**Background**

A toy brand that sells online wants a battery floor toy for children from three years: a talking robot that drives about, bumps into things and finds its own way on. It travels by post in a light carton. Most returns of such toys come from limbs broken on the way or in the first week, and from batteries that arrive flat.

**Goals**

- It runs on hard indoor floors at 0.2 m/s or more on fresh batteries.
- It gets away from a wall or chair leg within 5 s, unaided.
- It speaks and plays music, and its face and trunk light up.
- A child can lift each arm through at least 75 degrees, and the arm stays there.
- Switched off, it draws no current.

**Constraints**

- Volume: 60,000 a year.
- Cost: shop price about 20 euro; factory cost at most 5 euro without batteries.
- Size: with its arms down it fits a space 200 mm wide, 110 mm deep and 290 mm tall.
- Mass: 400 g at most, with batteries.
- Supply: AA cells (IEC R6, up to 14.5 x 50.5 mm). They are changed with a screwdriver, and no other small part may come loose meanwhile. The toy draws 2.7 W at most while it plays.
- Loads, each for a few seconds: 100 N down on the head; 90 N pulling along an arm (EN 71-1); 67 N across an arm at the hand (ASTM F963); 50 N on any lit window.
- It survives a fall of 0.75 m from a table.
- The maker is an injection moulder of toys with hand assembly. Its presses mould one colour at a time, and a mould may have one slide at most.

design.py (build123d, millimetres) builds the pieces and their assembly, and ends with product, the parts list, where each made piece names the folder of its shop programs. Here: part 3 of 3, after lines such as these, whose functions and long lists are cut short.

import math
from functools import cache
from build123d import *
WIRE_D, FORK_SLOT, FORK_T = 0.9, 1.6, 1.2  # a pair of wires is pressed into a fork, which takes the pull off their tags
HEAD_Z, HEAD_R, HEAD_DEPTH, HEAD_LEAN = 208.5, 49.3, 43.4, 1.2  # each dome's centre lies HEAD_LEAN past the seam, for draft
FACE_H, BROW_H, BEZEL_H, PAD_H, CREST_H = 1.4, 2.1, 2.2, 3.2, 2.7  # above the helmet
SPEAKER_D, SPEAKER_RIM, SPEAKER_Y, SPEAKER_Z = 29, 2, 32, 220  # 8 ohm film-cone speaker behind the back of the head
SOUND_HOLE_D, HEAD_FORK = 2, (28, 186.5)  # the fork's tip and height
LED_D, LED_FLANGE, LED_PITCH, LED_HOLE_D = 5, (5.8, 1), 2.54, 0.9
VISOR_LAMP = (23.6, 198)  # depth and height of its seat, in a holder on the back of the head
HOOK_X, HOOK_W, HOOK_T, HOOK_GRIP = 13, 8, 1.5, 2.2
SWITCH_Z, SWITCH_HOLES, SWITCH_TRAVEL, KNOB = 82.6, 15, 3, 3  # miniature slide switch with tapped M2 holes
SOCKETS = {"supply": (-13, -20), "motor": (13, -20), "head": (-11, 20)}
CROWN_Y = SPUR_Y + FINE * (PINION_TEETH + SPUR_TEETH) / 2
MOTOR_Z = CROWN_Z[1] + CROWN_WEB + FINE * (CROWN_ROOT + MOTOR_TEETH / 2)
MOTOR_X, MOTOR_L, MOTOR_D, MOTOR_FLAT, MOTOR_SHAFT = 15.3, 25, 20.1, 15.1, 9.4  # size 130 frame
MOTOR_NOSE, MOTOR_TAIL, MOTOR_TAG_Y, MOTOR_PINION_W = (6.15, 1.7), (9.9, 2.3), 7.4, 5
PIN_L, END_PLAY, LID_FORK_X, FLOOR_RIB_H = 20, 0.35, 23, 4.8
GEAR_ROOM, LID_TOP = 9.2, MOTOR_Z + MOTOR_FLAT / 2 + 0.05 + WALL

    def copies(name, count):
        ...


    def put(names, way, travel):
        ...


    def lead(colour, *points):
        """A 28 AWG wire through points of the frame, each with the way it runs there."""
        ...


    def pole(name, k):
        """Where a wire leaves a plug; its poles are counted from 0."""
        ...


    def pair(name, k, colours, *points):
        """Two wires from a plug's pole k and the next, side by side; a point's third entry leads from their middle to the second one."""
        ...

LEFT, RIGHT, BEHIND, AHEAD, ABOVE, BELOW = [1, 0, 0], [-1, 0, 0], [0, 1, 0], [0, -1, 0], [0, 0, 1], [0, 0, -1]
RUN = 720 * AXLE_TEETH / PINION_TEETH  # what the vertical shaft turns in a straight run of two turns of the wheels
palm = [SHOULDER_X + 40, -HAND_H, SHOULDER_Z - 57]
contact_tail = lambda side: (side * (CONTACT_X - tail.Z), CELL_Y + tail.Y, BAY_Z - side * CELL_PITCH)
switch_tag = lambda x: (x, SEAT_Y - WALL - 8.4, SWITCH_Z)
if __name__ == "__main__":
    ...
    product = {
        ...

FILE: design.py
        # Supply: three AA cells in series, 4.5 V, 0.6 A at most while running. The slide switch in the plus lead is the only stop, and cuts everything.
        # Cells' plus > switch > supply plug > a MOSFET against reversed cells and a 0.75 A resettable fuse, on the board; cells' minus > supply plug.
        # Motor plug: through a second resettable fuse that holds 0.25 A and trips at 0.5, with a flyback diode and 100 nF.
        # The motor takes 0.17 A on the open floor and 0.3 A for a moment at a wall; stalled it takes 0.8 A from fresh cells and 0.55 A from half-used ones.
        # Head plug, poles 1 and 2: the visor's lamp; poles 3 and 4: the speaker, through 10 ohm and the transistor that the speech chip drives.
        # The lamps of chest and belly stand on the board. Each lamp has 100 ohm, and one transistor flashes all three.
        # No wire crosses a joint or goes to a front shell.
        "cables": [
            lead("red", (contact_tail(1), [-0.87, -0.3, -0.4]), ((17, 20, 97), [-0.5, 0, -1]), ((8, 21, 85), [-0.7, 0.5, -0.5]), (switch_tag(3), BEHIND)),
            lead("red", (switch_tag(0), AHEAD), ((-7, 14, 85), [-0.5, -1, 0.3]), ((-14, -3, 94), ABOVE), (pole("supply", 0), BEHIND)),
            lead("black", (contact_tail(-1), [-0.3, -0.6, -0.7]), ((-29, 14, 125), [-0.1, -0.5, -1]), ((-24, 1, 111), [0.7, -0.5, -0.5]), ((-14, -3, 105), [0.7, 0.2, -0.7]),
                 (pole("supply", 1), BEHIND)),
            *pair("motor", 0, ("red", "black"), ((12, -2, 93), [-0.2, 0, -1], (0.6, 0)), ((1, 0, 68), [-0.2, 0.2, -1], (0.4, 0.45)), ((8, 6, 53), [1, 0.2, -0.4], (0, 0.6)),
                  *[((LID_FORK_X + x, CROWN_Y, LID_TOP + 1.6), LEFT, (0, WIRE_D / 2)) for x in (-4, 4)], ((41, CROWN_Y, 52), LEFT, (0, 6)),
                  ((48.4, CROWN_Y, 46), BELOW, (0, MOTOR_TAG_Y)), ((MOTOR_X + MOTOR_L + 3.6, CROWN_Y, MOTOR_Z + 1.3), RIGHT, (0, MOTOR_TAG_Y))),
            *pair("head", 0, ("yellow", "white"), ((-12, 2.5, 148), ABOVE, (0.6, 0)), ((-5, 10, 170), [0.2, 0.3, 1], (0.6, 0)), ((-1, 22, 177.5), BEHIND, (0.6, 0)),
                  *[((0, HEAD_FORK[0] + 3.5, HEAD_FORK[1] + z), ABOVE, (WIRE_D / 2, 0)) for z in (-2, 7)], ((0, VISOR_LAMP[0] + 4, VISOR_LAMP[1]), AHEAD, (LED_PITCH / 2, 0))),
            *pair("head", 2, ("blue", "green"), ((-9, 2.5, 148), ABOVE, (0.6, 0)), ((-2, 9, 171), [0.1, 0.3, 1], (0.6, 0)), ((0, 21, 179.5), BEHIND, (0.6, 0)),
                  *[((0, HEAD_FORK[0] + 1.5, HEAD_FORK[1] + z), ABOVE, (WIRE_D / 2, 0)) for z in (-2, 2.5)], ((0, 26, 197), [0, -0.4, 1], (6.5, 0)), ((0, 22, 206), ABOVE, (4.5, 0)),
                  ((0, SPEAKER_Y - 4.8, SPEAKER_Z - 9.4), BEHIND, (3, 0))),
        ],
        # The rear shells lie open in a nest and take all that is electric. Each plug is pushed in from the front; then the front shells close the toy.
        "order": [
            put("Body rear-1", BEHIND, 60),
            *[step for k, (plate, way) in enumerate((("End contact-2", LEFT), ("Bridge contact-1", RIGHT), ("Bridge contact-2", LEFT)), 1) for step in (
                {"group": f"contact {k}", "steps": [put(plate, way, 10), put(f"Cell spring-{k}", way, 10)]}, put(f"@contact {k}", BEHIND, 30))],
            put("End contact-1", BEHIND, 30),
            put(["Switch-1", "Switch knob-1"], AHEAD, 60),
            put(copies("Switch screw", 2), BEHIND, 15),
            {"group": "board", "steps": [put("Sound board-1", BEHIND, 10), put([f"{name.title()} socket-1" for name in SOCKETS] + ["Lamp-2", "Lamp-3"], AHEAD, 15)]},
            put("@board", AHEAD, 40),
            put(copies("Board screw", 2), AHEAD, 40),
            put("Supply plug-1", AHEAD, 30),
            {"group": "back of the head", "steps": [put("Head rear-1", BEHIND, 50), put(["Speaker-1", "Lamp-1"], AHEAD, 55)]},
            put("@back of the head", BEHIND, 60),
            put("Head plug-1", AHEAD, 30),
            {"group": "chassis", "steps": [
                put("Base plate-1", BELOW, 30),
                {"group": "rear axle", "steps": [put("Rear axle-1", LEFT, 80), put("Rear wheel-1", LEFT, 12), put("Rear wheel-2", RIGHT, 12)]},
                put("@rear axle", ABOVE, 25),
                # The output gear is pressed on while the disc is still open, with an anvil under the shaft's lower end.
                {"group": "gearbox", "steps": [
                    put("Drive disc-1", ABOVE, 30),
                    {"group": "shaft", "steps": [put("Vertical shaft-1", ABOVE, 30), put("Shaft pinion-1", BELOW, 10)]},
                    put("@shaft", BELOW, 35),
                    put("Gearbox tray-1", ABOVE, 30),
                    put("Output gear-1", ABOVE, 20),
                    {"group": "front axle", "steps": [put("Drive axle-1", RIGHT, 40), put("Axle crown-1", RIGHT, 25), put("Drive wheel-1", RIGHT, 12), put("Tyre-1", RIGHT, 10),
                                                      put("Drive wheel-2", LEFT, 12), put("Tyre-2", LEFT, 10)]},
                    put("@front axle", BELOW, 20),
                    put("Disc cover-1", BELOW, 15),
                    put(copies("Disc screw", 2), BELOW, 20),
                    put(copies("Gear pin", 2), ABOVE, 25),
                    put("Spur gear-1", ABOVE, 20),
                    put("Crown gear-1", ABOVE, 20),
                    {"group": "motor", "steps": [put(["Motor-1", "Motor shaft-1"], LEFT, 30), put("Motor pinion-1", RIGHT, 10)]},
                    put("@motor", ABOVE, 20),
                    put("Gearbox lid-1", ABOVE, 20),
                    put(copies("Lid screw", 2), ABOVE, 20)]},
                put("@gearbox", ABOVE, 30),
                put(copies("Gearbox screw", 2), ABOVE, 40)]},
            put("@chassis", BELOW, 55),
            put(["Base screw-3", "Base screw-4"], BELOW, 20),
            put("Motor plug-1", AHEAD, 30),
            {"group": "front", "steps": [
                put("Body front-1", AHEAD, 60),
                put(["Chest lens-1", "Belly lens-1"], BEHIND, 50),
                *[step for name, k in (("Left", 1), ("Right", 2)) for step in (
                    {"group": f"{name} arm", "steps": [put(f"{name} arm front-1", AHEAD, 20), put(f"Friction ring-{k}", BEHIND, 10), put(f"{name} arm rear-1", BEHIND, 20),
                                                       put([f"Arm screw-{2 * k - 1}", f"Arm screw-{2 * k}"], BEHIND, 25)]},
                    put(f"@{name} arm", BEHIND, 30))]]},
            put("@front", AHEAD, 65),
            put(copies("Ear lens", 2), AHEAD, 30),
            {"group": "face", "steps": [put("Head front-1", AHEAD, 50), put("Visor-1", BEHIND, 50)]},
            put("@face", AHEAD, 50),
            put(copies("Body screw", 4) + copies("Shoulder screw", 2) + copies("Head screw", 4), BEHIND, 60),
            put(["Base screw-1", "Base screw-2"], BELOW, 20),
            *[put(name, BEHIND, 25) for name in copies("Cell", 3)],
            {"put": ["Battery door-1"], "path": [[0, 0, -HOOK_GRIP - 0.3], [0, 15, 0]]},
            put("Door screw-1", BEHIND, 20),
        ],
        "show": [
            {"move": {"left shoulder": 75, "right shoulder": 75}, "seconds": 0.9},
            {"move": {"left shoulder": 20, "right shoulder": 55}, "seconds": 0.7},
            {"move": {"switch": SWITCH_TRAVEL}, "seconds": 0.3},
            {"light": True, "seconds": 0.3},
            {"move": {"vertical shaft": RUN, "drive axle": 720}, "seconds": 1.4},
            {"move": {"vertical shaft": RUN + 360}, "seconds": 1.2},
            {"move": {"vertical shaft": 2 * RUN + 360, "drive axle": 1440}, "seconds": 1.4},
        ],
        # Loads: a child leans on the head, pulls an arm with the 90 N of EN 71-1, bends it with the 67 N of ASTM F963, and pokes the lenses.
        # Each lasts seconds. The bend is the worst: it passes through the arm's web and ring to the seats in the shoulder domes.
        "spec": {"size": [176, 97, 260], "grams": 350, "volts": 4.5, "watts": 2.7, "loads": [
            {"on": "Head front-1", "newtons": 100, "way": BELOW, "at": [0, -1, HEAD_Z + HEAD_R + CREST_H]},
            {"on": "Left arm front-1", "newtons": 90, "way": [0.57, 0, -0.82], "at": palm},
            {"on": "Left arm front-1", "newtons": 67, "way": BEHIND, "at": palm},
            *[{"on": f"{name}-1", "newtons": 50, "way": BEHIND} for name in ("Visor", "Chest lens", "Belly lens")]]},
    }
